We sell sewing tools to dressmakers and alteration workrooms, who cut cloth by hand on a table for hours at a time.
We need bent-handle dressmaking shears for the right hand: large scissors with one grip for the thumb and one for three or four fingers.

1. The thumb opening is at least 27 x 20 mm. The finger opening is at least 60 mm long and 18 mm wide over its middle.
2. Each stroke can cut at least 85 mm. Closed, the shears are no longer than 270 mm, to fit our storage trays.
3. When the hand squeezes with 100 N, at least 60 N reaches the cloth at the tips.
4. They cut cleanly along the whole edge to the tips, without folding cloth between the blades. Closing them on nothing takes no more than 8 N at the grips.
5. The closing stroke ends by itself just after the tips have cut, on every pair.
6. A hard squeeze of 130 N leaves nothing bent or cracked.
7. The mass is at most 180 g.
8. The blades' tightness does not change by itself in use. A repairer can reset it, and take the shears apart for sharpening, with one common hand tool.
9. Damp hands and steam from irons must not lead to rust marks on cloth.
10. We expect to sell 100,000 pairs a year.

The maker is a cutlery works. It cannot bend steel once it is hard, and any plastic that it moulds must stay under 7 mm thick.

The designer's answer:

**Reach against force at the tips**

Each half is a lever about one pivot, so the first thing to settle is how to share the length. A loop for four fingers puts the middle of the fingers about 84.5 mm behind the pivot, and the thumb lands at 81.5 mm. With the tips 115.5 mm ahead of the pivot, the thumb gives the lower ratio: 81.5 / 115.5 = 0.71, or 71 N at the tips for 100 N of squeeze. The shears are then 240 mm long. Spending the other 30 mm on longer blades is tempting, but 81.5 / 145.5 = 0.56 falls short of the 60 N asked for. The edge starts about 20 mm ahead of the pivot, which leaves 95 mm to cut with.

I size everything for a squeeze of 147 N, an eighth over the brief. At the tips that makes 147 x 84.5 / 115.5 = 108 N. At the heel of the edge, 20 mm from the pivot, it makes about 620 N, and the pivot carries hand and cut together, about 770 N.

When the shears are shut, the two grips have to lie one above the other, with their centres about 41 mm apart. I could share that offset between the halves, but the finger loop would then hang some 20 mm further below the lower blade and lift the cloth more. So the finger half stays nearly straight and the thumb half is cranked upward. The price is a slender thumb shank, 8.9 mm wide and 3 mm thick at its narrowest. Its stress is 147 x 40.4 / (3 x 8.9² / 6) = 150 MPa, which is low for hardened steel.

**Blades that may not be bent when hard**

The blades are stainless 420, hardened to 54 to 56 HRC. Plated carbon steel would also hold an edge, but each sharpening would bare it to the damp. At 100,000 pairs a year I stamp both blanks from 3.4 mm strip in progressive dies, one per blade. The blades are ground to 3 mm after hardening, which takes the warp off too. The blank carries 0.6 mm of stock along the edge, so sharpening removes the torn edge that the die leaves.

A 17 degree bevel thins each blade over the last 7 mm or so. A steeper land then supports the edge itself: 40 degrees on the upper blade, which acts as the knife, and 60 on the lower. Seen from the grips, the upper blade lies on the right, as a right hand needs. The bevel runs out ahead of the pivot, where the grinding wheel leaves.

Two flat blades would rub over their whole length, and cloth could wedge them apart anywhere. They should touch only where the edges cross and at one place behind the pivot. Makers often get this by bowing the finished blade, which this works cannot do. Instead I grind each inner face hollow along its length, in one arc 0.35 mm deep, from the tip to a ride 15 mm behind the pivot.

A rigid pivot would lose pressure with every hundredth of wear, so I put a soft disc spring under the nut. It is 12.5 mm across and 0.3 mm thick, and the nut squeezes it by 0.34 mm of its 0.45 mm cone, for 85 N. The blades give by about half of that way in return. I estimate that about 65 N of clamp and 7 N between the edges remain at the tips, still to be tested.

**A pivot that keeps its setting**

A rivet cannot be reset. A plain screw through both blades gets turned by the moving one and works loose. So the screw is keyed in the finger blade by two flats, and only the thumb blade turns, on the round shoulder. Screw and nut never move against each other in use. An M4 nut with a nylon insert stays where the fitter leaves it, and the head needs no slot, because the blade holds the screw.

Both holes are 6 mm and the screw is 5.94 mm, so the turning blade has 0.06 mm of play. The flats have 0.2 mm, enough for a headed screw to enter a broached hole. They face the tips and the handles, which leaves the round sides to take the cut. The keyed section is 25 mm², so 770 N shears it at 31 MPa. Bending governs, at about 770 x 1.5 / 20 = 58 MPa, but 304 yields only above 200 MPa.

The screw is 304, formed cold from wire, with a rolled thread. The finger blade's hole is broached before hardening, and the thumb blade's is ground after it. I buy the spring, the nut and a 0.5 mm nylon washer on which the thumb blade slides under the head.

**Grips without a thick core**

Steel grips of a comfortable girth are too heavy. A bar of about 80 mm² round 170 mm of finger loop is 13.6 cm³, over 100 g for one grip. Plastic is light enough, but a loop bar 14 mm thick and 10 mm wide on a short tang is far over the 7 mm limit. I therefore let the steel take the place of the core. Each tang forks just inside its handle, and a prong runs along each side of the opening. The prongs also carry the hand's force and key the handle against pulling off. The forks waste strip: only about 30% of it ends up in blades.

Just inside the handle each tang steps over by 1.5 mm, at 6 degrees, into the plane where the blades meet. Both handles are centred on that plane, so they face each other squarely. The plastic is polypropylene with 30% glass, which shrinks little on the steel, and it is moulded straight over the finished blade. The mould parts in the middle plane, the openings widen both ways from there, and the gate is cut off on a small flat at the outside.

The stroke ends on two lugs, one on each handle. The thumb lug carries a pip 2.6 mm across and 0.3 mm high, which meets the finger lug when the edges have crossed by 1.5 mm at the tips. If a pair shuts short, the fitter dresses the pip. Taking off all of it gains 0.3 x 115.5 / 80 = 0.43 mm at the tips.

**Putting a pair together**

The handles are moulded on first. The fitter pairs two halves, hones the edges, oils the ride and the hole, and lays the thumb half on the finger half. Washer and screw go in from above, and the screw is turned until its flats enter. Spring and nut go on from below. The fitter works the blades, sets the nut until they close evenly, checks the stop and cuts test cloth.

**Check against the brief**

1. Openings: met. The thumb's is 30.5 x 22.5 mm; the fingers' is 72 mm long and about 20 mm wide over its middle.
2. Cut and length: met, 95 mm and 240 mm.
3. Force at the tips: met by the levers, 71 N, less a few newtons of friction.
4. Clean cutting and light closing: to be tested. I estimate 1 to 6 N to close on nothing.
5. End of stroke: met, with 1.5 mm of crossing. With both lugs 0.2 mm proud and all the pivot's play against it, about 0.8 mm is left. Sharpening eats into that: once the two edges have lost 1.2 mm between them, the pip is used up and the lugs must be cut back.
6. Squeeze: met by calculation in the shanks and the screw. The forks are harder to work out; I estimate 220 MPa in the finger tang and 11 MPa in its plastic at 147 N. To be tested, with fatigue. When shut, the pip takes the squeeze too, at 147 x 84.5 / 80 / 5.3 = 29 MPa. Its creep has still to be worked out; if it flattens, it must be wider.
7. Mass: met, about 155 g.
8. Repair: met. One 7 mm spanner resets the blades and takes them apart. Holding the setting is to be tested: the key and the nylon insert keep the nut in place, but the washer and the ride will wear.
9. Rust: to be tested. All the metal is stainless, but hardened 420 can still spot if it is left wet. If it does, the blades need a steel with molybdenum, such as 1.4116.
10. Volume and the maker's limits: met on paper. No hard steel is bent, and the thickest plastic, past the ends of the prongs, is about 6.3 mm. First shots must be checked for sinks.

Some weak spots remain. The finger loop hangs 12 mm below the lower blade's back when shut, and nearly 40 mm at a 20 degree opening. The lower blade therefore cannot lie flat on the table: the user runs its front end on the table with the heel raised, or keeps the hand past the table's edge. Curing that means raising both grips by as much again, on a much taller crank. This stays open, since the users cut on a table: either the crank grows, or the buyer agrees to the raised heel, which I have yet to ask.

The plastic beside the prongs is only 1 to 2 mm thick in places. The weld line at the neck of the finger loop would be the first thing to go under abuse, such as prying, and I claim no strength there beyond the squeeze. The nut and the screw's end stand 6.7 mm proud of the finger blade; if they catch cloth in the cutting tests, they need a smooth cap.

design.py (build123d, millimetres) builds the pieces and their assembly, and ends with product, the parts list, where each made piece names the folder of its shop programs. Its other words: bodies: what moves as one, the first standing still; joins: how the copies of a body hold; joints: a tree, each at 0 in the pose drawn; holds_by: the pair that keeps a setting, or hand, or load; flexible: thin and springy; stops: copies that meet at the end of a range; order: each copy with the way it comes from, and how far; show: about six seconds of the product at work; stands: false if it is held, hung or bolted down; yearly: how many are made in a year; spec: the ratings, loads, sizes and flows of such a product.

FILE: design.py
"""Bent-handle dressmaking shears.

Blades and handles are drawn closed: the pivot at the origin, the tips toward -x,
and the faces on which the blades ride at z = 0.
"""
import math
from functools import cache

from build123d import *


LENGTH = 240
OPEN, WIDEST = 18.7, 133  # degrees from closed: as drawn, and where the thumb ring meets the other blade
SQUEEZE = 147  # newtons, the greatest force of a hand that cuts

# Blades
BLADE_T = 3  # even from bevel to handle, with no thinning of the back toward the tip
# The set: each inner face is hollow along its length, in one arc, so that, shut, only the ride behind the pivot and the tips touch.
# The blades are drawn unstrained; the disc spring rocks them on the ride and bends them until the edges press where they cross
SET, RIDE_X, TIP_LAND = 0.35, 15, 1
TIP_X = -115.5  # both tips end level
RUNOUT_X, RUNOUT_R, RUNOUT_Y = -17.5, 2.5, 20  # where the grinding wheel leaves the edge, and how far it stands off
BEVEL_ANGLE, BEVEL_LAND = 17, 0.7  # the wide bevel, and the thickness that it leaves at the edge
THUMB_EDGE_ANGLE = 60
FINGER_EDGE_ANGLE = 40  # the knife edge
EDGE_STOCK = 0.6  # sharpening takes this off the outline, and with it the torn edge of the blank
# Outlines as corners (x, y, radius); the first three give the cutting edge
THUMB_OUTLINE = [
    (TIP_X, 3.5, 0.5), (-65, 9, 800), (28, 9.8, 60), (54.5, 33, 8),
    (61, 48.5, 30), (68.8, 57.9, 17), (79.5, 60.6, 2), (80.3, 56.4, 2), (69.7, 53.8, 14), (61.7, 43.5, 12), (65.5, 30, 11),  # the tang's outer prong
    (83, 28.5, 18), (98.3, 37.3, 14), (98.5, 48.3, 2), (102.8, 48, 2), (103.5, 33.5, 11), (82, 24, 20), (65, 24, 8),  # its inner prong
    (44, 12.8, 40), (16.5, -8.5, 10), (-4, -10.5, 150), (-55, -9.5, 400), (-95, -3.8, 250), (TIP_X, 1.1, 1),
]
FINGER_OUTLINE = [
    (TIP_X, 0.8, 0.5), (-52, -8.9, 400), (14.5, -8.5, 7), (23, -3, 15), (32.5, -3, 3),
    (36.5, -1.5, 4), (44.5, -8, 10), (57.5, -22, 19), (98, -15.5, 80), (115.3, -5.5, 2), (113, -1.9, 2), (98, -11, 75), (57.5, -17, 14),  # the tang's outer prong
    (46, -4, 6), (46.5, 4, 6), (106.5, 18.3, 2), (105.5, 22.4, 2), (62, 12, 50), (49, 9.3, 3),  # its inner prong
    (46, 11, 3), (-58, 11.4, 600), (TIP_X, 4.2, 1.5),
]
# Each tang forks round its handle's bore: it carries the hand's force, and keeps the plastic's wall thin.
# Just inside the handle the grinding ends, and a joggle takes the tang to the handle's middle plane
FACE_STOCK = 0.2  # ground off each face after hardening, and the warp with it
STRIP_T = BLADE_T + 2 * FACE_STOCK
THUMB_JOGGLE, FINGER_JOGGLE = Location((57.5, 27), 30), Location((45, 1), -20)  # x points into the handle
JOGGLE_ANGLE, JOGGLE_R, JOGGLE_LEAD = 6, 7, 1  # inside radius; the first corner's distance from the end of the grinding
JOGGLE_RUN = BLADE_T / 2 / math.tan(math.radians(JOGGLE_ANGLE))

# Pivot: an M4 x 0.7 screw, keyed in the finger blade
PIVOT_D, KEY_FLATS, PIVOT_PLAY = 6, 5, 0.06  # the holes; the play comes off the screw, whose round sides carry the cut
KEY_PLAY = 0.2  # across the flats, which are headed and only keep the screw from turning
HEAD_D, HEAD_H, HEAD_CHAMFER, NECK_R = 11, 2, 0.4, 0.2
SHOULDER_L, KEY_L, SCREW_L = 3, 6.1, 13.2  # from under the head; the shoulder stays clear of the finger blade, the key of the spring
CONE_L, RELIEF_D, RELIEF_L = 0.4, 3, 0.7  # a cone leads the key in; the relief behind the thread leaves the nut room to tighten
THREAD_D, THREAD_PITCH, TIP_CHAMFER = 4, 0.7, 0.4
THREAD_AT = KEY_L + CONE_L + RELIEF_L
WASHER_D, WASHER_BORE, WASHER_T = 10, 6.4, 0.5  # nylon: the thumb blade slides on it
# A soft disc spring, drawn free. The nut squeezes it to 85 N; the blades give by half of that way, which leaves 65 N, and 7 N at the tips
DISC_D, DISC_BORE, DISC_T, DISC_CONE, DISC_SQUEEZE = 12.5, 4.2, 0.3, 0.45, 0.34
NUT_FLATS, NUT_HEX_H, NUT_H, NUT_COLLAR_D, NUT_R = 7, 3.2, 5, 6.6, 1  # ISO 10511: sets the blades' pressure

# Handles, glass-filled, so that they shrink little on the steel inside them.
# A row is one section across the ring: percent of the way round the bore, x and y of the outside,
# width of the rounding at the bore and outside, half thickness at the bore, height and depth outside, and any sag of the crown.
# They are solid round the tangs, their undersides follow the tops, and the loop's far end is round
THUMB_BORE_AT, THUMB_BORE_SIZE, THUMB_BORE_ANGLE = (81.5, 43.5), (30.5, 22.5), 16
THUMB_ROWS = [
    (0, 105, 47, 2.5, 1.5, 4.5, 3.3, 3.3),
    (11, 93.5, 58, 2.5, 1.5, 4.5, 3.5, 3.5),
    (24, 78, 61.5, 3, 1.5, 4.8, 3.7, 3.3),
    (36, 62, 54, 3.5, 1.3, 5, 4, 3),
    (46, 51.5, 37, 4.5, 1.2, 5.3, 4.2, 2.5),
    (51, 48.5, 27, 5.5, 1, 5.5, 4.5, 2),
    (54, 50, 21.5, 6, 1, 5.5, 4.5, 2),
    (57.5, 56, 17.5, 6, 1, 5.5, 4.5, 2.5),
    (62, 64, 18.5, 5, 1, 5.5, 4.5, 3),
    (68, 72.5, 21, 4, 1, 5.3, 4.3, 3.5),
    (70.5, 76, 19.5, 3.5, 0.7, 5.2, 4.2, 3.5),
    (73.5, 80, 20, 3, 0.7, 5, 4, 3.5),
    (76.5, 84, 23, 2.5, 1, 4.8, 3.8, 3.5),
    (82, 92.5, 25.5, 2.5, 1.2, 4.6, 3.5, 3.3),
    (91, 104.5, 33, 2.5, 1.5, 4.5, 3.3, 3.3),
]
FINGER_BORE = [(48.5, -3), (54.5, -10.5), (66, -13), (90, -9), (111, -1.5), (120.5, 11), (112.5, 17.5), (101, 15.3), (86, 11.7), (68, 7.7), (54.5, 3.5)]
FINGER_ROWS = [
    (0, 30.5, -3.5, 3, 1, 6, 1.8, 4.2),
    (1.5, 35, -4.5, 3, 1, 6, 2.7, 4.5),
    (3.5, 42.5, -8.5, 3, 1.5, 6.3, 5, 5.5),
    (6, 49.5, -16, 3, 3.3, 6.6, 6.5, 6.5),
    (11, 61, -22.5, 3.3, 5.5, 7, 7, 7),
    (21.5, 81, -21, 3.3, 5.5, 7, 7, 7),
    (32, 99.5, -16, 3, 5, 6.6, 6.6, 6.6),
    (41.5, 114.5, -7.5, 2.8, 3.8, 6, 6, 6),
    (47.5, 124, 3, 2.3, 2.5, 5, 5, 5),
    (53.5, 122.5, 17.5, 2.4, 2, 4.3, 4.3, 4.3),
    (58.5, 112.5, 23.5, 3, 2, 5, 5, 5),
    (64.5, 101, 22.5, 2.8, 2, 5.5, 5, 5.8),
    (70.5, 91, 20.1, 3.1, 2, 5.7, 5.4, 6),
    (73, 87, 19.3, 3.2, 2, 5.8, 5.5, 6),
    (75, 83.3, 19, 3.2, 1.5, 5.8, 5, 5.4, 0.1),  # five rows blend the stop lug into the bar
    (77.2, 79.5, 20.5, 3.2, 0.8, 5.8, 4.9, 4.9, 0.4),
    (79.3, 76, 21.3, 3.2, 0.7, 5.9, 4.7, 4.7, 0.5),
    (81, 73.2, 19, 3.2, 0.8, 5.9, 4.7, 4.7, 0.4),
    (82.2, 71.3, 16.4, 3.2, 1.5, 6, 5.2, 5.6, 0.1),
    (83.5, 69, 15.3, 3.2, 2, 6, 5.5, 6.2),
    (85.5, 65.5, 14.4, 3.2, 2, 6.1, 5.4, 6.2),
    (91.5, 55, 12.3, 3.5, 1.7, 6.2, 4.5, 5.8),
    (95, 45, 10, 3.5, 1, 6, 2.2, 5),
    (97.3, 36.5, 4.5, 3.2, 1, 6, 1.8, 4.8),
    (99, 31, -1, 3, 1, 6, 1.8, 4.3),
]
THUMB_RIM, ROUND_RIM, LEAN = 72, 90, 10  # a rounding runs from LEAN (its draft) to the rim; under 90 leaves a crease
THUMB_ROOT, FINGER_ROOT = Vector(58, 27), Vector(42, 3)  # each handle's origin, on its tang
THUMB_GATE, FINGER_GATE = Plane((82, 61.3), z_dir=(0, -1, 0)), Plane((124.7, 9), z_dir=(-1, 0, 0))  # a small flat, where the gate is cut off flush

# Stop: a pip on the thumb ring's lug meets the finger loop's lug when the edges have crossed by 1.5 at the tips
STOP = Location((78, 20), 9)
LUG_L, LUG_REACH, DRAFT = 12, 9, 1.5  # the flat faces lie within this length and height
SLOPE = math.tan(math.radians(DRAFT))
PIP_D, PIP_H = 2.6, 0.3  # the fitter dresses it down on a pair that shuts short


def outline(corners):
    """A face from corners (x, y, radius)."""
    with BuildSketch() as sketch:
        with BuildLine():
            FilletPolyline([c[:2] for c in corners], radius=[c[2] for c in corners], close=True)
        make_face()
    return sketch.face()


def wheel_room(corners, side):
    """The room beside a cutting edge in which the grinding wheel runs: from past the tip to the run-out."""
    tip, belly, heel = (Vector(c[:2]) for c in corners[:3])
    start = tip + (tip - belly) * 0.1
    end = belly + (heel - belly) * (RUNOUT_X - belly.X) / (heel.X - belly.X)
    others = [(end.X, end.Y), (end.X, side * RUNOUT_Y), (start.X, side * RUNOUT_Y)]
    return outline([(start.X, start.Y, RUNOUT_R), corners[1], *((x, y, RUNOUT_R) for x, y in others)])


def bevels(edge_angle):
    """The edge and the wide bevel: how far inside the outline each starts, at what height, and its angle."""
    return [(EDGE_STOCK, 0, edge_angle), (EDGE_STOCK / 2, BEVEL_LAND, BEVEL_ANGLE)]


def set_arc(side):
    """The hollow of an inner face, as (x, z)."""
    return SagittaArc((TIP_X + TIP_LAND, 0), (RIDE_X, 0), side * SET)


def ground_blade(corners, side, edge_angle, joggle):
    """A blade above (side 1) or below (side -1) the riding face."""
    middle = side * BLADE_T / 2
    with BuildPart() as blade:
        with BuildSketch(Plane(joggle * Plane.XZ.location)):  # seen edgewise: the joggled tang and the ground plate
            with BuildLine():
                FilletPolyline((0, middle), (JOGGLE_LEAD, middle), (JOGGLE_LEAD + JOGGLE_RUN, 0), (LENGTH, 0), radius=JOGGLE_R + STRIP_T / 2)
            trace(line_width=STRIP_T)
            with Locations((-LENGTH / 2, middle)):
                Rectangle(LENGTH, BLADE_T)
        extrude(amount=LENGTH, both=True)
        extrude(Pos(Z=-STRIP_T) * outline(corners), 2 * STRIP_T, dir=(0, 0, 1), mode=Mode.INTERSECT)
        room = wheel_room(corners, side).outer_wire()
        for inset, z, angle in bevels(edge_angle):
            levels = [(inset, z), (inset + BLADE_T / math.tan(math.radians(angle)), z + BLADE_T)]
            loft([Pos(Z=side * h) * Face(room.offset_2d(d)) for d, h in levels], ruled=True, mode=Mode.SUBTRACT)
        with BuildSketch(Plane.XZ):  # the set
            with BuildLine():
                arc = set_arc(side)
                Polyline(arc @ 0, arc @ 0 - (0, side), arc @ 1 - (0, side), arc @ 1)
            make_face()
        extrude(amount=RUNOUT_Y, both=True, mode=Mode.SUBTRACT)
    return blade.part


def key_section(play=0):
    """A round with two flats, which face the tips and the handles."""
    with BuildSketch() as key:
        Circle((PIVOT_D - play) / 2)
        Rectangle(KEY_FLATS - play, HEAD_D, mode=Mode.INTERSECT)
    return key.face()


@cache
def make_thumb_blade():
    with BuildPart() as blade:
        add(ground_blade(THUMB_OUTLINE, 1, THUMB_EDGE_ANGLE, THUMB_JOGGLE))
        Hole(PIVOT_D / 2)
    return blade.part


@cache
def make_finger_blade():
    with BuildPart() as blade:
        add(ground_blade(FINGER_OUTLINE, -1, FINGER_EDGE_ANGLE, FINGER_JOGGLE))  # bevelled like the thumb blade
        extrude(key_section(), BLADE_T, both=True, mode=Mode.SUBTRACT)  # keyed hole
    return blade.part


def rounding(rim):
    """Points (across, up), from (0, 0) to (1, 1), on the arc from the parting line to the rim."""
    turns = [math.radians(LEAN + (rim - LEAN) * k / 6) for k in range(7)]
    arc = [(math.cos(t) - math.cos(turns[0]), math.sin(t) - math.sin(turns[0])) for t in turns]
    return [(u / arc[-1][0], v / arc[-1][1]) for u, v in arc]


def section(bore, rim, side, percent, x, y, inner, outer, half, height, depth, sag=0):
    """One side of a row, as points across the bore's rounding, the crown and the outer rounding."""
    start = bore.position_at(percent / 100)
    across = Vector(x, y) - start
    inner, outer, fall = inner / across.length, outer / across.length, half - (height if side > 0 else depth)
    strips = [[(inner * u, v) for u, v in rounding(rim)],
              [(inner + (1 - outer - inner) * k / 4, 1 - sag / half * math.sin(k * math.pi / 4) ** 2) for k in range(5)],
              [(1 - outer * u, v) for u, v in rounding(ROUND_RIM)]]
    return [[start + across * u + Vector(0, 0, side * v * (half - fall * u * u)) for u, v in strip] for strip in strips]


def ring(bore, rows, rim):
    """A smooth ring: its skin is lofted through closed rails that run round it through all rows."""
    spacing = [row[0] for row in rows] + [100]
    skin = []
    for side in (1, -1):
        for strips in zip(*(section(bore, rim, side, *row) for row in rows)):
            rails = [Wire(Edge.make_spline(list(points), periodic=True, parameters=spacing)) for points in zip(*strips)]
            skin += Shell.make_loft(rails).faces()
    return Solid(Shell(skin)).fix()


def stop_face(side, back=0):
    """The room in front of a lug's flat face, which is drafted both ways from the parting."""
    lean = back + LUG_REACH * SLOPE
    with BuildPart() as room:
        with BuildSketch(Plane(STOP * Plane.YZ.location)):
            corners = [(-LUG_REACH, -LUG_REACH), (lean, -LUG_REACH), (back, 0), (lean, LUG_REACH), (-LUG_REACH, LUG_REACH)]
            Polygon([(side * y, z) for y, z in corners[::side]], align=None)
        extrude(amount=LUG_L / 2, both=True)
    return room.part


@cache
def thumb_grip():
    bore = Location(THUMB_BORE_AT, THUMB_BORE_ANGLE) * Edge.make_ellipse(THUMB_BORE_SIZE[0] / 2, THUMB_BORE_SIZE[1] / 2)
    with BuildPart() as grip:
        add(ring(bore, THUMB_ROWS, THUMB_RIM))
        split(bisect_by=THUMB_GATE)
        add(stop_face(1, PIP_H), mode=Mode.SUBTRACT)
        with Locations(STOP * Rot(X=-90)):  # the pip
            Cone(PIP_D / 2, PIP_D / 2 + PIP_H, 2 * PIP_H, align=(Align.CENTER, Align.CENTER, Align.MIN))
    return grip.part


@cache
def finger_grip():
    with BuildPart() as grip:
        add(ring(Edge.make_spline([Vector(p) for p in FINGER_BORE], periodic=True), FINGER_ROWS, ROUND_RIM))
        split(bisect_by=FINGER_GATE)
        add(stop_face(-1), mode=Mode.SUBTRACT)
    return grip.part


def moulded_on(blade, grip, root):
    """A grip less the room of its tang."""
    with BuildPart() as handle:
        with Locations(-root):
            add(grip)
            add(blade, mode=Mode.SUBTRACT)
    return handle.part


def make_thumb_handle():
    return moulded_on(make_thumb_blade(), thumb_grip(), THUMB_ROOT)


def make_finger_handle():
    return moulded_on(make_finger_blade(), finger_grip(), FINGER_ROOT)


def make_pivot_screw():
    shank, relief, thread = (PIVOT_D - PIVOT_PLAY) / 2, RELIEF_D / 2, THREAD_D / 2
    with BuildPart() as screw:
        with BuildSketch(Plane.XZ):
            Polygon((0, HEAD_H), (0, -SCREW_L), (thread, -SCREW_L), (thread, -THREAD_AT), (relief, -THREAD_AT), (relief, -KEY_L - CONE_L),
                    (shank, -KEY_L), (shank, 0), (HEAD_D / 2, 0), (HEAD_D / 2, HEAD_H), align=None)
        revolve(axis=Axis.Z)
        chamfer(screw.edges().sort_by(Axis.Z)[0], TIP_CHAMFER)
        chamfer(screw.edges().sort_by(Axis.Z)[-1], HEAD_CHAMFER)
        fillet(screw.edges().filter_by_position(Axis.Z, -NECK_R, NECK_R).filter_by(GeomType.CIRCLE).sort_by(SortBy.RADIUS)[0], NECK_R)
        with BuildSketch(Plane.XY.offset(-SHOULDER_L)):  # the flats
            Circle(HEAD_D / 2)
            Rectangle(KEY_FLATS - KEY_PLAY, HEAD_D, mode=Mode.SUBTRACT)
        extrude(amount=-SCREW_L, mode=Mode.SUBTRACT)
    return screw.part


def make_bearing_washer():
    with BuildPart() as washer:
        with BuildSketch():
            Circle(WASHER_D / 2)
            Circle(WASHER_BORE / 2, mode=Mode.SUBTRACT)
        extrude(amount=WASHER_T)
    return washer.part


def make_disc_spring():
    with BuildPart() as disc:
        with BuildSketch(Plane.XZ):
            Polygon((DISC_D / 2, 0), (DISC_D / 2, DISC_T), (DISC_BORE / 2, DISC_CONE + DISC_T), (DISC_BORE / 2, DISC_CONE), align=None)
        revolve(axis=Axis.Z)
    return disc.part


def make_lock_nut():
    with BuildPart() as nut:
        with BuildSketch():
            RegularPolygon(NUT_FLATS / 2, 6, major_radius=False)
        extrude(amount=NUT_HEX_H)
        Cylinder(NUT_COLLAR_D / 2, NUT_H, align=(Align.CENTER, Align.CENTER, Align.MIN))
        fillet(nut.edges().sort_by(Axis.Z)[-1], NUT_R)
        Hole(THREAD_D / 2)
    return nut.part


PIVOT = Location((0, 0, SCREW_L - BLADE_T - WASHER_T))
THUMB = PIVOT * Rot(Z=OPEN)
UNDERSIDE = PIVOT * Pos(Z=-BLADE_T) * Rot(X=180)

if __name__ == "__main__":
    assembly = Compound(children=[
        PIVOT * make_finger_blade(),  # Finger blade-1
        PIVOT * Pos(FINGER_ROOT) * make_finger_handle(),  # Finger handle-1
        THUMB * make_thumb_blade(),  # Thumb blade-1
        THUMB * Pos(THUMB_ROOT) * make_thumb_handle(),  # Thumb handle-1
        PIVOT * Pos(Z=BLADE_T) * make_bearing_washer(),  # Bearing washer-1
        PIVOT * Pos(Z=BLADE_T + WASHER_T) * make_pivot_screw(),  # Pivot screw-1
        UNDERSIDE * make_disc_spring(),  # Disc spring-1
        UNDERSIDE * Pos(Z=DISC_T + DISC_CONE - DISC_SQUEEZE) * make_lock_nut(),  # Lock nut-1
    ])

product = {
    "name": "Dressmaking shears",
    "yearly": 100000,
    "pieces": {
        "Finger blade": {"folder": "finger_blade", "material": "stainless steel 420", "finish": "stainless steel"},
        "Thumb blade": {"folder": "thumb_blade", "material": "stainless steel 420", "finish": "stainless steel"},
        "Finger handle": {"folder": "finger_handle", "material": "PP-GF30", "finish": "black plastic"},
        "Thumb handle": {"folder": "thumb_handle", "material": "PP-GF30", "finish": "black plastic"},
        "Pivot screw": {"folder": "pivot_screw", "material": "stainless steel 304", "finish": "stainless steel",
                        "threads": [{"male": True, "d": THREAD_D, "pitch": THREAD_PITCH, "from": [0, 0, -THREAD_AT], "to": [0, 0, -SCREW_L]}]},
        "Bearing washer": {"bought": "nylon shim washer 6.4 x 10 x 0.5", "material": "PA6", "finish": "black plastic", "grams": 0.03},
        "Disc spring": {"bought": "disc spring 12.5 x 4.2 x 0.3, 0.75 high, 85 N", "material": "stainless spring steel 301", "finish": "stainless steel",
                        "grams": 0.25, "flexible": True},
        "Lock nut": {"bought": "ISO10511 M4", "finish": "stainless steel"},
    },
    "bodies": {
        "finger half": ["Finger blade-1", "Finger handle-1", "Pivot screw-1", "Bearing washer-1", "Disc spring-1", "Lock nut-1"],
        "thumb half": ["Thumb blade-1", "Thumb handle-1"],
    },
    "joins": [["Finger handle-1", "Finger blade-1", "overmould"], ["Thumb handle-1", "Thumb blade-1", "overmould"]],
    "joints": [{"name": "pivot", "type": "hinge", "on": "finger half", "moves": "thumb half", "at": PIVOT.position, "axis": [0, 0, 1],
                "range": [-OPEN, WIDEST - OPEN], "holds_by": ["Thumb blade-1", "Finger blade-1"]}],  # pressed together by the disc spring
    "stops": [{"joint": "pivot", "at": -OPEN, "between": ["Thumb handle-1", "Finger handle-1"]},
              {"joint": "pivot", "at": WIDEST - OPEN, "between": ["Thumb handle-1", "Finger blade-1"]}],
    "order": [
        {"put": ["Finger blade-1"]},
        {"put": ["Finger handle-1"], "from": [1, 0, 0], "travel": 30},
        {"group": "thumb half", "steps": [{"put": ["Thumb blade-1"]}, {"put": ["Thumb handle-1"], "from": [1, 1, 0], "travel": 45}]},
        {"put": ["@thumb half"], "from": [0, 0, 1], "travel": 20},
        {"put": ["Bearing washer-1"], "from": [0, 0, 1], "travel": 10},
        {"put": ["Pivot screw-1"], "from": [0, 0, 1], "travel": 20},
        {"put": ["Disc spring-1"], "from": [0, 0, -1], "travel": 12},
        {"put": ["Lock nut-1"], "from": [0, 0, -1], "travel": 12},
    ],
    "show": [{"move": {"pivot": angle - OPEN}, "seconds": seconds} for angle, seconds in ((0, 0.6), (70, 1.3), (0, 1.3), (40, 0.8), (0, 1), (OPEN, 0.8))],
    "stands": False,  # held in the hand; put down, it leans on the screw's end
    "spec": {"size": [LENGTH, None, None], "grams": 155,
             "loads": [{"joint": "pivot", "newtons": SQUEEZE},
                       {"on": "Finger handle-1", "newtons": SQUEEZE, "way": [0, 1, 0]},
                       {"on": "Thumb handle-1", "newtons": SQUEEZE, "way": [0, -1, 0]}]},
}
